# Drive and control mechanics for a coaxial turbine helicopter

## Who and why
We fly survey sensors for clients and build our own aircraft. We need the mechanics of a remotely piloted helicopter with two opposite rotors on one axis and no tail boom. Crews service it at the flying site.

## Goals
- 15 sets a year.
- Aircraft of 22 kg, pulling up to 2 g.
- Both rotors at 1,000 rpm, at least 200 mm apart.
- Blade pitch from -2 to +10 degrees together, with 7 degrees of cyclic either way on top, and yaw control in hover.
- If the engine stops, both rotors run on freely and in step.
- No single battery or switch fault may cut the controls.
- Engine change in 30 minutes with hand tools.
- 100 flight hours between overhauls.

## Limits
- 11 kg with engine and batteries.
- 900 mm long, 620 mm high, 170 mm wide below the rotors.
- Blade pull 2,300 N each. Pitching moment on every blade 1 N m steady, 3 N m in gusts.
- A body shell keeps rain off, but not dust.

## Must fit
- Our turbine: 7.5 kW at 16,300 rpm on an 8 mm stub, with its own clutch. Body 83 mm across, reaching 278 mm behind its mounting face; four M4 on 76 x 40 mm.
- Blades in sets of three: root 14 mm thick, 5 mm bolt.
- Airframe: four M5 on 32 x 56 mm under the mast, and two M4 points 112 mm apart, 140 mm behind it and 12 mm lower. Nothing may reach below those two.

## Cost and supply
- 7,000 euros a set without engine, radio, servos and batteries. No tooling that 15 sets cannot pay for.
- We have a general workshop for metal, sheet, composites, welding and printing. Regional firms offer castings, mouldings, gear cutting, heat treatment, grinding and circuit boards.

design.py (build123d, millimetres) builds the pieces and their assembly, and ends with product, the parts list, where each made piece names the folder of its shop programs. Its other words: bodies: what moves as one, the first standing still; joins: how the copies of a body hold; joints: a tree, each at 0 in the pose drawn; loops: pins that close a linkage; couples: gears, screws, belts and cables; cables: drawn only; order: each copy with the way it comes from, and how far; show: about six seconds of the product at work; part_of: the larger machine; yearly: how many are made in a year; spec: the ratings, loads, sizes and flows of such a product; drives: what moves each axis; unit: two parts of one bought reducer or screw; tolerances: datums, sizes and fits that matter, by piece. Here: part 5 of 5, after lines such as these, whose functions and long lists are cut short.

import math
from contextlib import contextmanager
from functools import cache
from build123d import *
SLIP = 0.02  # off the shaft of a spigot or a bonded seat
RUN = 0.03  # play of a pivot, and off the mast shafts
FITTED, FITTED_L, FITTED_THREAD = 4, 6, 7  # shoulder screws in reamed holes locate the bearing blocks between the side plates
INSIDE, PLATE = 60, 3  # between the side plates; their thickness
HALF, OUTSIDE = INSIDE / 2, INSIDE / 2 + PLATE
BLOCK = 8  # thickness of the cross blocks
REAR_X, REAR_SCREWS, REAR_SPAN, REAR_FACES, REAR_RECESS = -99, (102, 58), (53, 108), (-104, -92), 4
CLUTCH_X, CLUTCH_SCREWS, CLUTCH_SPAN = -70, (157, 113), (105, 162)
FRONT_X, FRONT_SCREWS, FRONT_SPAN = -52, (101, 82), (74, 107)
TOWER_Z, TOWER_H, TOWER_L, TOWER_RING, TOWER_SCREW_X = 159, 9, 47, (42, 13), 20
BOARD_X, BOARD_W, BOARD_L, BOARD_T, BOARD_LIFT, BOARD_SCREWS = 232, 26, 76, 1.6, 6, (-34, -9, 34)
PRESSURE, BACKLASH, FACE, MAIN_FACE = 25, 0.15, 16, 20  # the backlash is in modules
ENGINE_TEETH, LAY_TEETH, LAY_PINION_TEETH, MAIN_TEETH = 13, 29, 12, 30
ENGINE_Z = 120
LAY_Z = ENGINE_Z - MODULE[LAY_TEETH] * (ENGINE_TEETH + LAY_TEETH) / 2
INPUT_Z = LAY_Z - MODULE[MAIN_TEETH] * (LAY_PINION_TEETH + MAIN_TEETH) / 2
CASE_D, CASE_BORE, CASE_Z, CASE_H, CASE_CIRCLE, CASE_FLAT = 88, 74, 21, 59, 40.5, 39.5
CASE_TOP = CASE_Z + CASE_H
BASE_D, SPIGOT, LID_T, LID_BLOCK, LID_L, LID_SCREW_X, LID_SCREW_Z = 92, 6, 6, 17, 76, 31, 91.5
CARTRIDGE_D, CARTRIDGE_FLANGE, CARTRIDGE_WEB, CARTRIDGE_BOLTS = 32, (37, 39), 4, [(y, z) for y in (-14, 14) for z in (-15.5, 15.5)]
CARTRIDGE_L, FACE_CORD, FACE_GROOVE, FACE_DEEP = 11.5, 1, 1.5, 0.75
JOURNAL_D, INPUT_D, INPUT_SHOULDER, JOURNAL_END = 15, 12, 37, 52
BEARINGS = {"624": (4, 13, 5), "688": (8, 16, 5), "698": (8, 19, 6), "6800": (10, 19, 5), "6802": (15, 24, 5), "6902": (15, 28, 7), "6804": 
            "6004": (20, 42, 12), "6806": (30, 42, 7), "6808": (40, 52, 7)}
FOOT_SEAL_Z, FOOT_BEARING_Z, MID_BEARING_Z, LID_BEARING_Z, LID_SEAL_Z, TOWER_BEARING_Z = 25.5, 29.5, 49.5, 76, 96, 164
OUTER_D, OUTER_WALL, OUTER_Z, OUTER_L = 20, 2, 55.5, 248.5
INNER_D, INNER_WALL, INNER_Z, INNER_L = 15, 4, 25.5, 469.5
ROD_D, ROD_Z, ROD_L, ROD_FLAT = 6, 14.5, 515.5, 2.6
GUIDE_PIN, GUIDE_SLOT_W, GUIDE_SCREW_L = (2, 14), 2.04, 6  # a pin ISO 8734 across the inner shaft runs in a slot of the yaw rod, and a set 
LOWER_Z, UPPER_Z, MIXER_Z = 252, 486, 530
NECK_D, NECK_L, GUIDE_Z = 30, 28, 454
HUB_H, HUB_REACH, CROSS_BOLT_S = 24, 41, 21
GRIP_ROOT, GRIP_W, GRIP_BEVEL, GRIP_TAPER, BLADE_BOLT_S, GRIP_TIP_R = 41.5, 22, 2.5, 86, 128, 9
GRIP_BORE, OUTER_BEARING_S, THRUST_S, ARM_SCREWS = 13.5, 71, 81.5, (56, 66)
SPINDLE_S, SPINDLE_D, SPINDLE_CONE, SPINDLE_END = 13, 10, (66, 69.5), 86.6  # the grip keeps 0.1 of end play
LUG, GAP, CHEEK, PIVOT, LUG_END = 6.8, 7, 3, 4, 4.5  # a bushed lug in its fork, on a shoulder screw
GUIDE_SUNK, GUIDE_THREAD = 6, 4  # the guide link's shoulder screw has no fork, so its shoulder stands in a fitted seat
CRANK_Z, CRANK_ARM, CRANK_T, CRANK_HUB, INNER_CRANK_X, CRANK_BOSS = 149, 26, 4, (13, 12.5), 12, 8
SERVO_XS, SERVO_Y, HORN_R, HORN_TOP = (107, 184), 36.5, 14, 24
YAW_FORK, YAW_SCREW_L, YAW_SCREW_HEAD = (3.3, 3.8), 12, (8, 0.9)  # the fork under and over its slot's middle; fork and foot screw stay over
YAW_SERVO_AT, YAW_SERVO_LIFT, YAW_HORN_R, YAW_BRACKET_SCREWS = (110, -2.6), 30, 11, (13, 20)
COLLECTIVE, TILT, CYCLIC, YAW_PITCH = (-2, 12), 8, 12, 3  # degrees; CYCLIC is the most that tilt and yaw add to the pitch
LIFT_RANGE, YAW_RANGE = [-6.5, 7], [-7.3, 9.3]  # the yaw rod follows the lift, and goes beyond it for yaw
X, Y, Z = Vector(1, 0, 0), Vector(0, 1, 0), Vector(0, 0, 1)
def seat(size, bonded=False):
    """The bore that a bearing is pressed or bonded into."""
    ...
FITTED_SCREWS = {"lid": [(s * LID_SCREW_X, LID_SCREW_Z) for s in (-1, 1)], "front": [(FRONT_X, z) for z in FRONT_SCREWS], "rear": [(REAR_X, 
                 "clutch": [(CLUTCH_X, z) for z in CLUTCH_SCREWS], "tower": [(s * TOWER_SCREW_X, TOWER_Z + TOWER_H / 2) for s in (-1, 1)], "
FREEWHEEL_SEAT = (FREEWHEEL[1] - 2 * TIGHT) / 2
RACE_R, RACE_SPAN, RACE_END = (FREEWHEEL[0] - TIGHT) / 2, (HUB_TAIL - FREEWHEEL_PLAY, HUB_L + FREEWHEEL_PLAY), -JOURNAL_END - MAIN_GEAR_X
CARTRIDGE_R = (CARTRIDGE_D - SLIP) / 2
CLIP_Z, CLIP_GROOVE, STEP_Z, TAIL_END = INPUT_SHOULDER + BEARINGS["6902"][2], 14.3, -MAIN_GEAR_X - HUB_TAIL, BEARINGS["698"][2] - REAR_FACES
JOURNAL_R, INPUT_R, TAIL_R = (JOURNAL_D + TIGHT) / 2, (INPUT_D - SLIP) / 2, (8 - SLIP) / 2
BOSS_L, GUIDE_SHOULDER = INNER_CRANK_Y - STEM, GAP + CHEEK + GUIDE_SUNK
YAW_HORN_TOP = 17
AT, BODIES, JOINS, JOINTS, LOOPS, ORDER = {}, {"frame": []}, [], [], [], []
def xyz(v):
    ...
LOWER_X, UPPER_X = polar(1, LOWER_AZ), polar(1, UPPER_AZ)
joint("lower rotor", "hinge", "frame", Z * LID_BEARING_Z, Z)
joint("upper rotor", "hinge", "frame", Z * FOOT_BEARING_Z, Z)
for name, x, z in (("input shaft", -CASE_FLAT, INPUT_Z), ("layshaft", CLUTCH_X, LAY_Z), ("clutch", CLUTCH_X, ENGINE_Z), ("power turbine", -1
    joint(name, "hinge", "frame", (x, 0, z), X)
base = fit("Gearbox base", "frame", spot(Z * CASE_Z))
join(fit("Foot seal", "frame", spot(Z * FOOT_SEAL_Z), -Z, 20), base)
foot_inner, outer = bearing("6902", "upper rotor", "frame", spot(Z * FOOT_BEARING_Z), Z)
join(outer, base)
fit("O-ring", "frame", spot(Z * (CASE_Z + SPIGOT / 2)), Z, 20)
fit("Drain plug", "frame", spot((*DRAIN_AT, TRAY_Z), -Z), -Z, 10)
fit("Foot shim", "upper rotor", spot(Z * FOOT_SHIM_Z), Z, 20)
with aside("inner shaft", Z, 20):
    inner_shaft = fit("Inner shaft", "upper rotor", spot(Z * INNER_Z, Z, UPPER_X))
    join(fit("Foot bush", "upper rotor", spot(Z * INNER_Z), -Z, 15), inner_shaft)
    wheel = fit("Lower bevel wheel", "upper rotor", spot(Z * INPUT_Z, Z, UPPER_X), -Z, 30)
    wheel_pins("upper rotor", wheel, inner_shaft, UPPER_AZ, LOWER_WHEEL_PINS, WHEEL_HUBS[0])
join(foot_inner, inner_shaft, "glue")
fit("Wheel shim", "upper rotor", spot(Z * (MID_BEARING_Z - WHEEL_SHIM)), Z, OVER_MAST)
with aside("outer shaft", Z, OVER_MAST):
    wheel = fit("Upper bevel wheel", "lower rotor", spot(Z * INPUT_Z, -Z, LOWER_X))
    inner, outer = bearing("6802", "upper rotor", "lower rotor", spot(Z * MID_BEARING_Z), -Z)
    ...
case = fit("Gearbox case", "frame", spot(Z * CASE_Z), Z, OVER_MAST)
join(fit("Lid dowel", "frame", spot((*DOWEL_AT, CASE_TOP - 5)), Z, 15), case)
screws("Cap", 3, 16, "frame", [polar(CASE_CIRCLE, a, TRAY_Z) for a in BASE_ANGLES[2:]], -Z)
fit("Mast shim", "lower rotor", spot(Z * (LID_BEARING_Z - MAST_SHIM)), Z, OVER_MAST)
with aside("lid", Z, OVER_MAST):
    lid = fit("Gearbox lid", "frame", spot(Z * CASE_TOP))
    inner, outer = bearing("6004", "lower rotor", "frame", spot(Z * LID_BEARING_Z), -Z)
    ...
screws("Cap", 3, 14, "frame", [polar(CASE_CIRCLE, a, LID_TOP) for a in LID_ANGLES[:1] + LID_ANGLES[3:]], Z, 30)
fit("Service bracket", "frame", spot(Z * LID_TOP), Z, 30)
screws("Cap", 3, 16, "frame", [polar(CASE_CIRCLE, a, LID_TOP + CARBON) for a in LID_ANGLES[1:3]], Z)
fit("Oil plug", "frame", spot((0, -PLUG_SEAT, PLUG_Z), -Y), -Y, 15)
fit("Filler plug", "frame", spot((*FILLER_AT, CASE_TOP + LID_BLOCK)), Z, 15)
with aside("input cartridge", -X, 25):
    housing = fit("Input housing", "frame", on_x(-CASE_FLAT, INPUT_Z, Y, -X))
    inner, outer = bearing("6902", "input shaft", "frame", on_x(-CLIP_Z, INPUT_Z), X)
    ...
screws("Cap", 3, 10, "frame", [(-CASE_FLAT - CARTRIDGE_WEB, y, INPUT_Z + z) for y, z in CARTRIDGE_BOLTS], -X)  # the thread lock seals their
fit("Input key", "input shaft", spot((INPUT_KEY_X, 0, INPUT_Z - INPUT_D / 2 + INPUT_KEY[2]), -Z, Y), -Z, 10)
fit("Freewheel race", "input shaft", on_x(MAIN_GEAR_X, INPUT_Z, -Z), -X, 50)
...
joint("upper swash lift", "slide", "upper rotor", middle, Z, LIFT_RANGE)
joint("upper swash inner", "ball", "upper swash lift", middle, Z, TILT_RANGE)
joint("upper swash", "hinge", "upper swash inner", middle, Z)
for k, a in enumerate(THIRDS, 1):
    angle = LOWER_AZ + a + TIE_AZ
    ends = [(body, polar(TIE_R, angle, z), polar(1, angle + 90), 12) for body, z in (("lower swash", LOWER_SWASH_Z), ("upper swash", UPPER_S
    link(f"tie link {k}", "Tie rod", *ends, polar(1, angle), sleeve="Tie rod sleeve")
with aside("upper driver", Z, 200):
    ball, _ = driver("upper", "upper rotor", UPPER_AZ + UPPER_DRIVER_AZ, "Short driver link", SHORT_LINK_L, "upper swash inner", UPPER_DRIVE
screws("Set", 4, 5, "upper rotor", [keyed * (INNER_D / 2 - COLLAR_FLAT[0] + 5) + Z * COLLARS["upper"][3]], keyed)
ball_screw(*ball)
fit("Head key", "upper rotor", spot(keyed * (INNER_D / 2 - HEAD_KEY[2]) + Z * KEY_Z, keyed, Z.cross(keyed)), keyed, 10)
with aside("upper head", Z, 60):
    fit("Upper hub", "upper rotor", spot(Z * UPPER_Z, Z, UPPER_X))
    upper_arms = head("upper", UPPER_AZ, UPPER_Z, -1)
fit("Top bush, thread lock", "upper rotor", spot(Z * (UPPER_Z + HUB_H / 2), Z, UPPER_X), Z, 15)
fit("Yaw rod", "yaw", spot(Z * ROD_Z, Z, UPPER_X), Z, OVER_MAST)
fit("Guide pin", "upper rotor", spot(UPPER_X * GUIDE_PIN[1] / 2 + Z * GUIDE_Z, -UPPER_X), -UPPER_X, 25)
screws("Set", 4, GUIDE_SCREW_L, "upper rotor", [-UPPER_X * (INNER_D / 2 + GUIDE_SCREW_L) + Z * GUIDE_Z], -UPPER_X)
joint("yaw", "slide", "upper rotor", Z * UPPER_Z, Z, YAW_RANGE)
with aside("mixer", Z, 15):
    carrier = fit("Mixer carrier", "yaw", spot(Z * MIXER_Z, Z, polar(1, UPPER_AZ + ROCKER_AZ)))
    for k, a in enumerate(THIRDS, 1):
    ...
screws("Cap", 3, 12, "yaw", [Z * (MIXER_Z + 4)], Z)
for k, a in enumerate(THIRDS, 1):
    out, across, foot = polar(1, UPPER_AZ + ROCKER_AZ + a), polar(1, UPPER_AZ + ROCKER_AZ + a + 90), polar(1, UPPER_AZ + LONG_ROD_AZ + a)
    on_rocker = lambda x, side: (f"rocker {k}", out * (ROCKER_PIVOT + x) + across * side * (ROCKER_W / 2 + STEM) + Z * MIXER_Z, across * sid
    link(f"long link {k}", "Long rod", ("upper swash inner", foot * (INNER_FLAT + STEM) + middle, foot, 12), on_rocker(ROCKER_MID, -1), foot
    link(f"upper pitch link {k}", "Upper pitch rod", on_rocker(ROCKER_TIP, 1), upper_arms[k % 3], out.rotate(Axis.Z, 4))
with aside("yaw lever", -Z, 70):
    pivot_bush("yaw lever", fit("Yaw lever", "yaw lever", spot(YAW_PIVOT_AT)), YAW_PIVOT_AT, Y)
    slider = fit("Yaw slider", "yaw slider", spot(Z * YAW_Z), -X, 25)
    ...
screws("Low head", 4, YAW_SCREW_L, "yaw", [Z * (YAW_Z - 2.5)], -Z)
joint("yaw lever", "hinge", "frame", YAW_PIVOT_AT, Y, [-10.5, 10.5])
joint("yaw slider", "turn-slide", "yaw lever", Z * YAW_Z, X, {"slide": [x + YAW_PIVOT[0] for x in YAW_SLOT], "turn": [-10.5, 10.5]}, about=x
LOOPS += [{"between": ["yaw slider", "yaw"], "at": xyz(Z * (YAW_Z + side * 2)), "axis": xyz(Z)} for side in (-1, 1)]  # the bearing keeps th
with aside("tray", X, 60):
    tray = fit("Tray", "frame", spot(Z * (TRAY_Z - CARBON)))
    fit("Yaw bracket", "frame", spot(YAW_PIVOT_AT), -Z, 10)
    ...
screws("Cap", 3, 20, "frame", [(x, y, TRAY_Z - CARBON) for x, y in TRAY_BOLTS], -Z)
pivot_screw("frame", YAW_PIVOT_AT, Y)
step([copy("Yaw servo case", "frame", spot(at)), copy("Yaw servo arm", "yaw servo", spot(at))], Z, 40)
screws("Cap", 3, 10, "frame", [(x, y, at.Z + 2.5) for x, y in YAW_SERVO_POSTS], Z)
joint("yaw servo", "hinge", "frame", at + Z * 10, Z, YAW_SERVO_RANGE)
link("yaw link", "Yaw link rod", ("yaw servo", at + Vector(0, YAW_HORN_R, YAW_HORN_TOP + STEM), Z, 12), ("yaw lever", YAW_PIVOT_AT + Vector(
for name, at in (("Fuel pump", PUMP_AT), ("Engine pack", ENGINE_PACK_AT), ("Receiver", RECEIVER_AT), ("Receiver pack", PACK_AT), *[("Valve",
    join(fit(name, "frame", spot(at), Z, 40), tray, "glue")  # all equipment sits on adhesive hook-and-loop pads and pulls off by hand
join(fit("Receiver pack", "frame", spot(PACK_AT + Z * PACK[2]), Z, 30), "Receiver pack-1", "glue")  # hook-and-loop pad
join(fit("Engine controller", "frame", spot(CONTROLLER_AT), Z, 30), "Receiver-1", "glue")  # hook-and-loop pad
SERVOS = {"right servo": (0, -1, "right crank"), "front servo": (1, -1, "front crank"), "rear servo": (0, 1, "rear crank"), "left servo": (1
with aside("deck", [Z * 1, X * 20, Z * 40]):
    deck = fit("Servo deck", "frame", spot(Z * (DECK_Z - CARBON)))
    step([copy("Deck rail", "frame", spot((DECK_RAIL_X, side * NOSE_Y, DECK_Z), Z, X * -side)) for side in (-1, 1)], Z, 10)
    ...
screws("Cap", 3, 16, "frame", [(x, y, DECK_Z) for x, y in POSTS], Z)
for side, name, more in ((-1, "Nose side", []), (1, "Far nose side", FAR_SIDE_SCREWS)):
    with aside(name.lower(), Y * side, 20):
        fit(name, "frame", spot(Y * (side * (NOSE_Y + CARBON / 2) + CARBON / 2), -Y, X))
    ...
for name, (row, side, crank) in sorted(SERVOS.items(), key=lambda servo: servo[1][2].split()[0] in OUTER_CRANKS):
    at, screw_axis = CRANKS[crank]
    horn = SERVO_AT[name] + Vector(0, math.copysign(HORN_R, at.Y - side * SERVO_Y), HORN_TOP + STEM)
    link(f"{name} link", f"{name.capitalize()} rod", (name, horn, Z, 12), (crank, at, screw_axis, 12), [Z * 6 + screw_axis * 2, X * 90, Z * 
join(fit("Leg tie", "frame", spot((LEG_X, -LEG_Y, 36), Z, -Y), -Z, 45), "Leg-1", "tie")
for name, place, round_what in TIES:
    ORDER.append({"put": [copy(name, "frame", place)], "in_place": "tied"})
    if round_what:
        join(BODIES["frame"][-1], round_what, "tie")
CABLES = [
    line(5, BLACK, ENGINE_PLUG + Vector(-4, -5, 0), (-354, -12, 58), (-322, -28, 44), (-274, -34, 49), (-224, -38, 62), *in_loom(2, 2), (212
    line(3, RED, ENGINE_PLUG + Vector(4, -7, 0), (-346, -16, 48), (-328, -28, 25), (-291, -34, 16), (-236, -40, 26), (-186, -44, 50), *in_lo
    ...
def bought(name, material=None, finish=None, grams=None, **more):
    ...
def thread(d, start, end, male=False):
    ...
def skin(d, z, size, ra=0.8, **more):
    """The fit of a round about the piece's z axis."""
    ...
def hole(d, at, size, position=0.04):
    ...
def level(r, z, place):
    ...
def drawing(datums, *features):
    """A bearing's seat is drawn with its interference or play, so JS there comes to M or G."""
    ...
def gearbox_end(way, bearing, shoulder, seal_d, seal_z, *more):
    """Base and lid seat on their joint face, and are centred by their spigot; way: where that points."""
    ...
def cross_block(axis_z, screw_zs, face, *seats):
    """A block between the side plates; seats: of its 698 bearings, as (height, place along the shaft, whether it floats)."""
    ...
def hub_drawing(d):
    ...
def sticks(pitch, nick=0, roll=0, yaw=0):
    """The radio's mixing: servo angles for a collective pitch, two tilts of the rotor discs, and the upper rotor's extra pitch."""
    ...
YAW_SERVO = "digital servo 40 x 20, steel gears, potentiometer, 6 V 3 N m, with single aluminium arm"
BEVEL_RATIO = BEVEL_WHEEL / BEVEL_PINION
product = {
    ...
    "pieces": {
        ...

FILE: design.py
        "Cap screw M4x40, thread lock": {"bought": "ISO4762 M4x40", "finish": "zinc steel"},
        "Cap screw M4x30, thread lock": {"bought": "ISO4762 M4x30", "finish": "zinc steel"},
        "Grip shim": bought("shim ring DIN 988 10 x 16 x 0.5", "steel", "steel", 0.5),
        "Bearing 6800 inner ring": bought("BEARING 6800", "bearing steel", "steel"),
        "Bearing 6800 outer ring": bought("BEARING 6800", "bearing steel", "steel"),
        "Cap screw M3x8, thread lock": {"bought": "ISO4762 M3x8", "finish": "zinc steel"},
        "Countersunk screw M3x5, thread lock": {"bought": "ISO10642 M3x5", "finish": "zinc steel"},
        "Bearing 688 inner ring": bought("BEARING 688", "bearing steel", "steel"),
        "Bearing 688 outer ring": bought("BEARING 688", "bearing steel", "steel"),
        "Thrust shim": bought("shim ring 12 x 16 x 0.5", "steel", "steel", 0.3),
        "Thrust bearing cage": bought("thrust ball bearing F8-16M, 8 x 16 x 5", "bearing steel", "steel", 2.6),
        "Thrust bearing washer": bought("thrust ball bearing F8-16M, 8 x 16 x 5", "bearing steel", "steel", 1.4),
        "Spindle washer": bought("thick washer DIN 7349 M5, 5.3 x 15 x 2, 200 HV", "steel", "zinc steel", 2.4),
        "Cap screw M5x12, thread lock": {"bought": "ISO4762 M5x12", "finish": "zinc steel"},
        "Black cap screw M4x12, thread lock": {"bought": "ISO4762 M4x12", "finish": "blackened steel"},
        "Cap screw M5x16, thread lock": {"bought": "ISO4762 M5x16", "finish": "zinc steel"},
        "Button screw M3x20, thread lock": {"bought": "ISO7380 M3x20", "finish": "zinc steel"},
        "Upper swash ball": bought("spherical plain bearing GE15 C, 15 x 26 x 12, PTFE lined", "bearing steel", "blackened steel"),
        "Upper swash socket": bought("spherical plain bearing GE15 C, 15 x 26 x 12, PTFE lined", "bearing steel", "blackened steel"),
        "Bearing 6806 inner ring": bought("thin-section ball bearing 6806-2RS", "bearing steel", "steel"),
        "Bearing 6806 outer ring": bought("thin-section ball bearing 6806-2RS", "bearing steel", "steel"),
        "Cap screw M3x12, thread lock": {"bought": "ISO4762 M3x12", "finish": "zinc steel"},
        "Head key": bought("parallel key DIN 6885 A 5 x 5 x 28", "steel", "steel", 5.3),
        "Guide pin": bought("hardened dowel pin 2 m6 x 14, steel, ISO 8734", "bearing steel", "steel", 0.35),
        "Set screw M4x6, thread lock": {"bought": "ISO4026 M4x6", "finish": "zinc steel"},
        "Bearing 624 inner ring": bought("BEARING 624", "bearing steel", "steel"),
        "Bearing 624 outer ring": bought("BEARING 624", "bearing steel", "steel"),
        "Slider pin": bought("ISO2338 4x8"),
        "Low head screw M4x12, thread lock": bought("ultra-low head socket screw M4 x 12, head 8 x 0.9", "steel", "zinc steel", 1.3, threads=[thread(4, (0, 0, 0), Z * -YAW_SCREW_L, True)]),
        "Button screw M3x5, thread lock": {"bought": "ISO7380 M3x5", "finish": "zinc steel"},
        "Servo standoff": bought("hexagon standoff M3 x 30", "aluminium", "aluminium", 1.6, threads=[thread(3, (0, 0, 0), (0, 0, YAW_SERVO_LIFT))]),
        "Cap screw M3x20, thread lock": {"bought": "ISO4762 M3x20", "finish": "zinc steel"},
        "Yaw servo case": bought(YAW_SERVO, "PA6-GF30", "black plastic", 72),
        "Yaw servo arm": bought(YAW_SERVO, "aluminium", "#2f6fb0 paint", 3, threads=[thread(3, (0, YAW_HORN_R, YAW_HORN_TOP), (0, YAW_HORN_R, YAW_HORN_TOP - 4))]),
        "Fuel pump": bought("kerosene gear pump 7.4 V 15 W, push-in ports for 3 mm tube", "aluminium", "aluminium", 75),
        "Engine pack": bought("battery pack LiPo 7.4 V 2.1 Ah with protection and thermistor", "lithium polymer", "#e8581c plastic", 110),
        "Receiver": bought("radio receiver, 9 channels, 6 V, with failsafe and a 35 A power bus on an XT60 inlet", "ABS", "black plastic", 45),
        "Receiver pack": bought("battery pack NiMH 6 V 2 Ah, high-rate cells for 30 A", "nickel metal hydride", "#d42020 plastic", 200),
        "Valve": bought("solenoid valve 6 V 1 W, normally closed, for kerosene and propane, push-in ports for 3 mm tube", "brass", "steel", 22),
        "Engine controller": bought("turbine engine controller (ECU) 7.4 V", "ABS", "#d9d66a plastic", 45),
        "Grommet": bought("cable grommet 7 x 10 x 2", "rubber", "black rubber", 0.4),
        "Servo case": bought("digital servo 55 x 29, metal gears, potentiometer, 6 V 3 N m, with double aluminium arm", "PA6-GF30", "black plastic", 112),
        "Servo arm": bought("digital servo 55 x 29, metal gears, potentiometer, 6 V 3 N m, with double aluminium arm", "aluminium", "#2f6fb0 paint", 8, threads=[thread(3, (0, s * HORN_R, HORN_TOP), (0, s * HORN_R, HORN_TOP - 4)) for s in (-1, 1)] + [thread(3, Z * (HORN_TOP - 1), Z * (HORN_TOP - 9))]),
        "Gyro": bought("yaw gyro sensor 6 V", "ABS", "#1c1c28 plastic", 27),
        "Board standoff": bought("hexagon standoff M3 x 6, male 6", "brass", "brass", 1.3, threads=[thread(3, (0, 0, 0), (0, 0, -6), True), thread(3, (0, 0, BOARD_LIFT), (0, 0, 1))]),
        "Button screw M3x6, thread lock": {"bought": "ISO7380 M3x6", "finish": "zinc steel"},
        "Leg tie": bought("cable tie 3.6 mm", "PA6", "#2a7fd0 plastic", 0.3),
        "Plate tie": bought("cable tie 3.6 mm", "PA6", "#2a7fd0 plastic", 0.3),
        "Engine tie": bought("cable tie 3.6 mm", "PA6", "#2a7fd0 plastic", 0.3),
        "Strut tie": bought("cable tie 3.6 mm", "PA6", "#2a7fd0 plastic", 0.3),
        "Foot tie": bought("cable tie 3.6 mm", "PA6", "#2a7fd0 plastic", 0.3),
        "Loom tie": bought("cable tie 3.6 mm", "PA6", "#2a7fd0 plastic", 0.3),
        "Loom sleeve": bought("heat-shrink tube 19 mm, 2:1", "polyolefin", "black rubber", 0.8, flexible=True),
        "Sleeve tie": bought("cable tie 3.6 mm", "PA6", "#2a7fd0 plastic", 0.3),
        "Lead tie": bought("cable tie 3.6 mm", "PA6", "#2a7fd0 plastic", 0.3),
    },
    "bodies": BODIES,
    "joins": JOINS,
    "joints": JOINTS,
    "loops": LOOPS,
    "couples": [  # the power flows from the turbine to the rotors; the train is listed from the lower rotor back
        {"follows": "input shaft", "drive": "lower rotor", "ratio": BEVEL_RATIO, "between": ["Bevel pinion-1", "Upper bevel wheel-1"]},
        {"follows": "upper rotor", "drive": "input shaft", "ratio": -1 / BEVEL_RATIO, "between": ["Lower bevel wheel-1", "Bevel pinion-1"]},
        {"follows": "layshaft", "drive": "input shaft", "ratio": -MAIN_TEETH / LAY_PINION_TEETH, "between": ["Layshaft-1", "Main gear-1"]},
        {"follows": "clutch", "drive": "layshaft", "ratio": -LAY_TEETH / ENGINE_TEETH, "between": ["Engine pinion-1", "Lay gear-1"]},
        {"follows": "power turbine", "drive": "clutch", "ratio": -4.5, "between": ["Power turbine-1", "Engine output-1"], "unit": True},
    ],
    "drives": [
        {"joint": "lower rotor", "by": ["Engine flange-1", "Power turbine-1"], "rated": 28, "peak": 65, "speed": 6000},  # both rotors; peak: 7.5 kW at 1000 rpm, less the gears' losses
        {"joint": "gas generator", "by": ["Starter-1", "Core rotor-1"], "rated": 0.02, "peak": 0.06, "speed": 180000},  # the starter
        *[{"joint": name, "by": [f"Servo case-{k}", f"Servo arm-{k}"], "rated": 1, "peak": 3, "speed": 400} for k, name in enumerate(SERVOS, 1)],
        {"joint": "yaw servo", "by": ["Yaw servo case-1", "Yaw servo arm-1"], "rated": 1, "peak": 3, "speed": 400},
    ],
    "cables": CABLES,
    "order": ORDER,
    "show": [
        {"move": {"gas generator": 720, **sticks(COLLECTIVE[0])}, "seconds": 0.7},
        {"move": {"gas generator": 2160, "lower rotor": 120, **sticks(COLLECTIVE[1])}, "seconds": 1.3, "steady": True},
        {"move": {"gas generator": 3600, "lower rotor": 240, **sticks(6, nick=7.5)}, "seconds": 1.2, "steady": True},
        {"move": {"gas generator": 5040, "lower rotor": 360, **sticks(6, roll=7.5)}, "seconds": 1.2, "steady": True},
        {"move": {"gas generator": 6480, "lower rotor": 480, **sticks(6, yaw=YAW_PITCH)}, "seconds": 1.2, "steady": True},  # yaw
        {"move": {"gas generator": 7920, "lower rotor": 600, **sticks(6, yaw=-YAW_PITCH)}, "seconds": 1.2, "steady": True},
    ],
    "part_of": "coaxial model helicopter",
    "tolerances": {
        "Gearbox case": drawing([(0, CASE_CIRCLE, 0), (0, CASE_BORE / 2, SPIGOT)], skin(CASE_BORE, SPIGOT, "H8", 1.6), level(CASE_CIRCLE, CASE_H, 0.05),
                                hole(CARTRIDGE_D, (1 - CASE_FLAT, 0, INPUT_Z - CASE_Z), "H7"), {"at": [-CASE_FLAT, 17.5, INPUT_Z - CASE_Z], "place": 0.03}),
        "Gearbox base": gearbox_end(1, "6902", FOOT_BEARING_Z - CASE_Z, 23, FOOT_SEAL_Z + 1.5 - CASE_Z),
        "Gearbox lid": gearbox_end(-1, "6004", LID_BEARING_Z + BEARINGS["6004"][2] - CASE_TOP, 30, LID_SEAL_Z + 2.5 - CASE_TOP,
                                   *[hole(FITTED, (x, side * (HALF - 2), z - CASE_TOP), "H8") for side in (-1, 1) for x, z in FITTED_SCREWS["lid"]]),

        "Input housing": drawing([(0, 18.5, 0), (0, CARTRIDGE_R, -1)], skin(2 * CARTRIDGE_R, -1, "h7"), skin(seat("6902"), 1, "JS7", position=0.03), skin(24, CARTRIDGE_L - 2.5, "H8", 1.6),
                                 level(13, INPUT_SHOULDER - CASE_FLAT + BEARINGS["6902"][2], 0.03), level(CARTRIDGE_R + FACE_GROOVE / 2, FACE_DEEP, 0.03)),
        "Side plate": drawing([(0, CRANK_Z, 0)], *[hole(FITTED, (x, z, PLATE / 2), "H8", 0.1) for x, z in sum(FITTED_SCREWS.values(), [])]),
        "Rear block": cross_block(LAY_Z, REAR_SCREWS, REAR_FACES[0] - REAR_X, (LAY_Z, 0, False), (INPUT_Z, 4, True)),
        "Front block": cross_block(LAY_Z, FRONT_SCREWS, -BLOCK / 2, (LAY_Z, 1, True)),
        "Clutch block": cross_block(ENGINE_Z, CLUTCH_SCREWS, -BLOCK / 2, (ENGINE_Z, 1, False)),
        "Tower block": drawing([(0, HALF, TOWER_H / 2), (0, 25, 0)], hole(seat("6804"), Z * TOWER_H, "JS7"),
                               *[hole(FITTED, (x, side * (HALF - 2), TOWER_H / 2), "H8") for side in (-1, 1) for x, _ in FITTED_SCREWS["tower"]]),
        "Inner bellcrank": drawing([(CRANK_ARM, 3, -BOSS_L)], hole(PIVOT, (CRANK_ARM, 0, GUIDE_SUNK / 2 - BOSS_L), "H9", 0.1)),
        "Outer shaft": drawing([(0, (OUTER_D - RUN) / 2, 100)], skin(OUTER_D - RUN, 100, "js6", 0.4)),
        "Inner shaft": drawing([(0, (INNER_D - RUN) / 2, 100)], skin(INNER_D - RUN, 100, "js6", 0.4)),
        "Yaw rod": drawing([(0, ROD_D / 2, 100)], *[hole(GUIDE_SLOT_W, (0, 0, GUIDE_Z - ROD_Z - end), "JS11", 0.15) for end in YAW_RANGE]),  # the slot's width
        "Bevel pinion": drawing([(0, 8.5, -INPUT_SHOULDER), (0, JOURNAL_R, -INPUT_SHOULDER - 3)], skin(2 * JOURNAL_R, -INPUT_SHOULDER - 3, "js5", 0.4), skin(2 * TAIL_R, 3 - TAIL_END, "js6", 0.4)),
        "Freewheel race": drawing([(0, INPUT_D / 2, FACE / 2)], skin(INPUT_D, FACE / 2, "H7"), skin(2 * RACE_R, FACE / 2, "js5", 0.3)),
        "Gear hub": drawing([(0, FREEWHEEL_SEAT, FACE / 2)], skin(2 * FREEWHEEL_SEAT, FACE / 2, "JS7")),
        "Spindle": drawing([(0, (SPINDLE_D - SLIP) / 2, HUB_REACH)], skin(SPINDLE_D - SLIP, HUB_REACH, "js7"), skin(8 - SLIP, THRUST_S, "js7", position=0.03)),
        "Blade grip": drawing([(GRIP_ROOT, 0, 11)], hole(seat("6800"), X * (GRIP_ROOT + 5), "JS7"), hole(seat("688"), X * (OUTER_BEARING_S + 5), "JS7")),
        "Lower hub": hub_drawing(OUTER_D),
        "Upper hub": hub_drawing(INNER_D),
        "together": [["Lower bevel wheel", "Inner shaft"], ["Upper bevel wheel", "Outer shaft"], ["Gearbox lid", "Gearbox case"],
                     *[["Side plate", block] for block in ("Gearbox lid", "Front block", "Rear block", "Clutch block", "Tower block")]],  # with the meshes set
    },
    "spec": {
        "grams": 9300,
        "size": [770, None, 538],
        "mates": [["Gearbox base-1", "M5"], ["Leg-1", "M4"], ["Leg-2", "M4"]],  # to the airframe
        "volts": 6,  # the radio's rail; the engine controller has 7.4 V, and the turbine's 7.5 kW come from kerosene
        "loads": [
            {"on": "Blade grip-1", "newtons": 2300, "way": xyz(LOWER_X), "at": xyz(LOWER_X * BLADE_BOLT_S + Z * LOWER_Z)},  # pull of a blade at 1000 rpm
            {"on": "Blade grip-4", "newtons": 2300, "way": xyz(UPPER_X), "at": xyz(UPPER_X * BLADE_BOLT_S + Z * UPPER_Z)},
            *[{"on": f"{hub} hub-1", "newtons": 220, "way": [0, 0, 1]} for hub in ("Lower", "Upper")],  # lift of 22 kg at 2 g
            *[{"joint": f"{rotor} rotor", "newton_metres": 36} for rotor in ("lower", "upper")],
        ],
    },
}
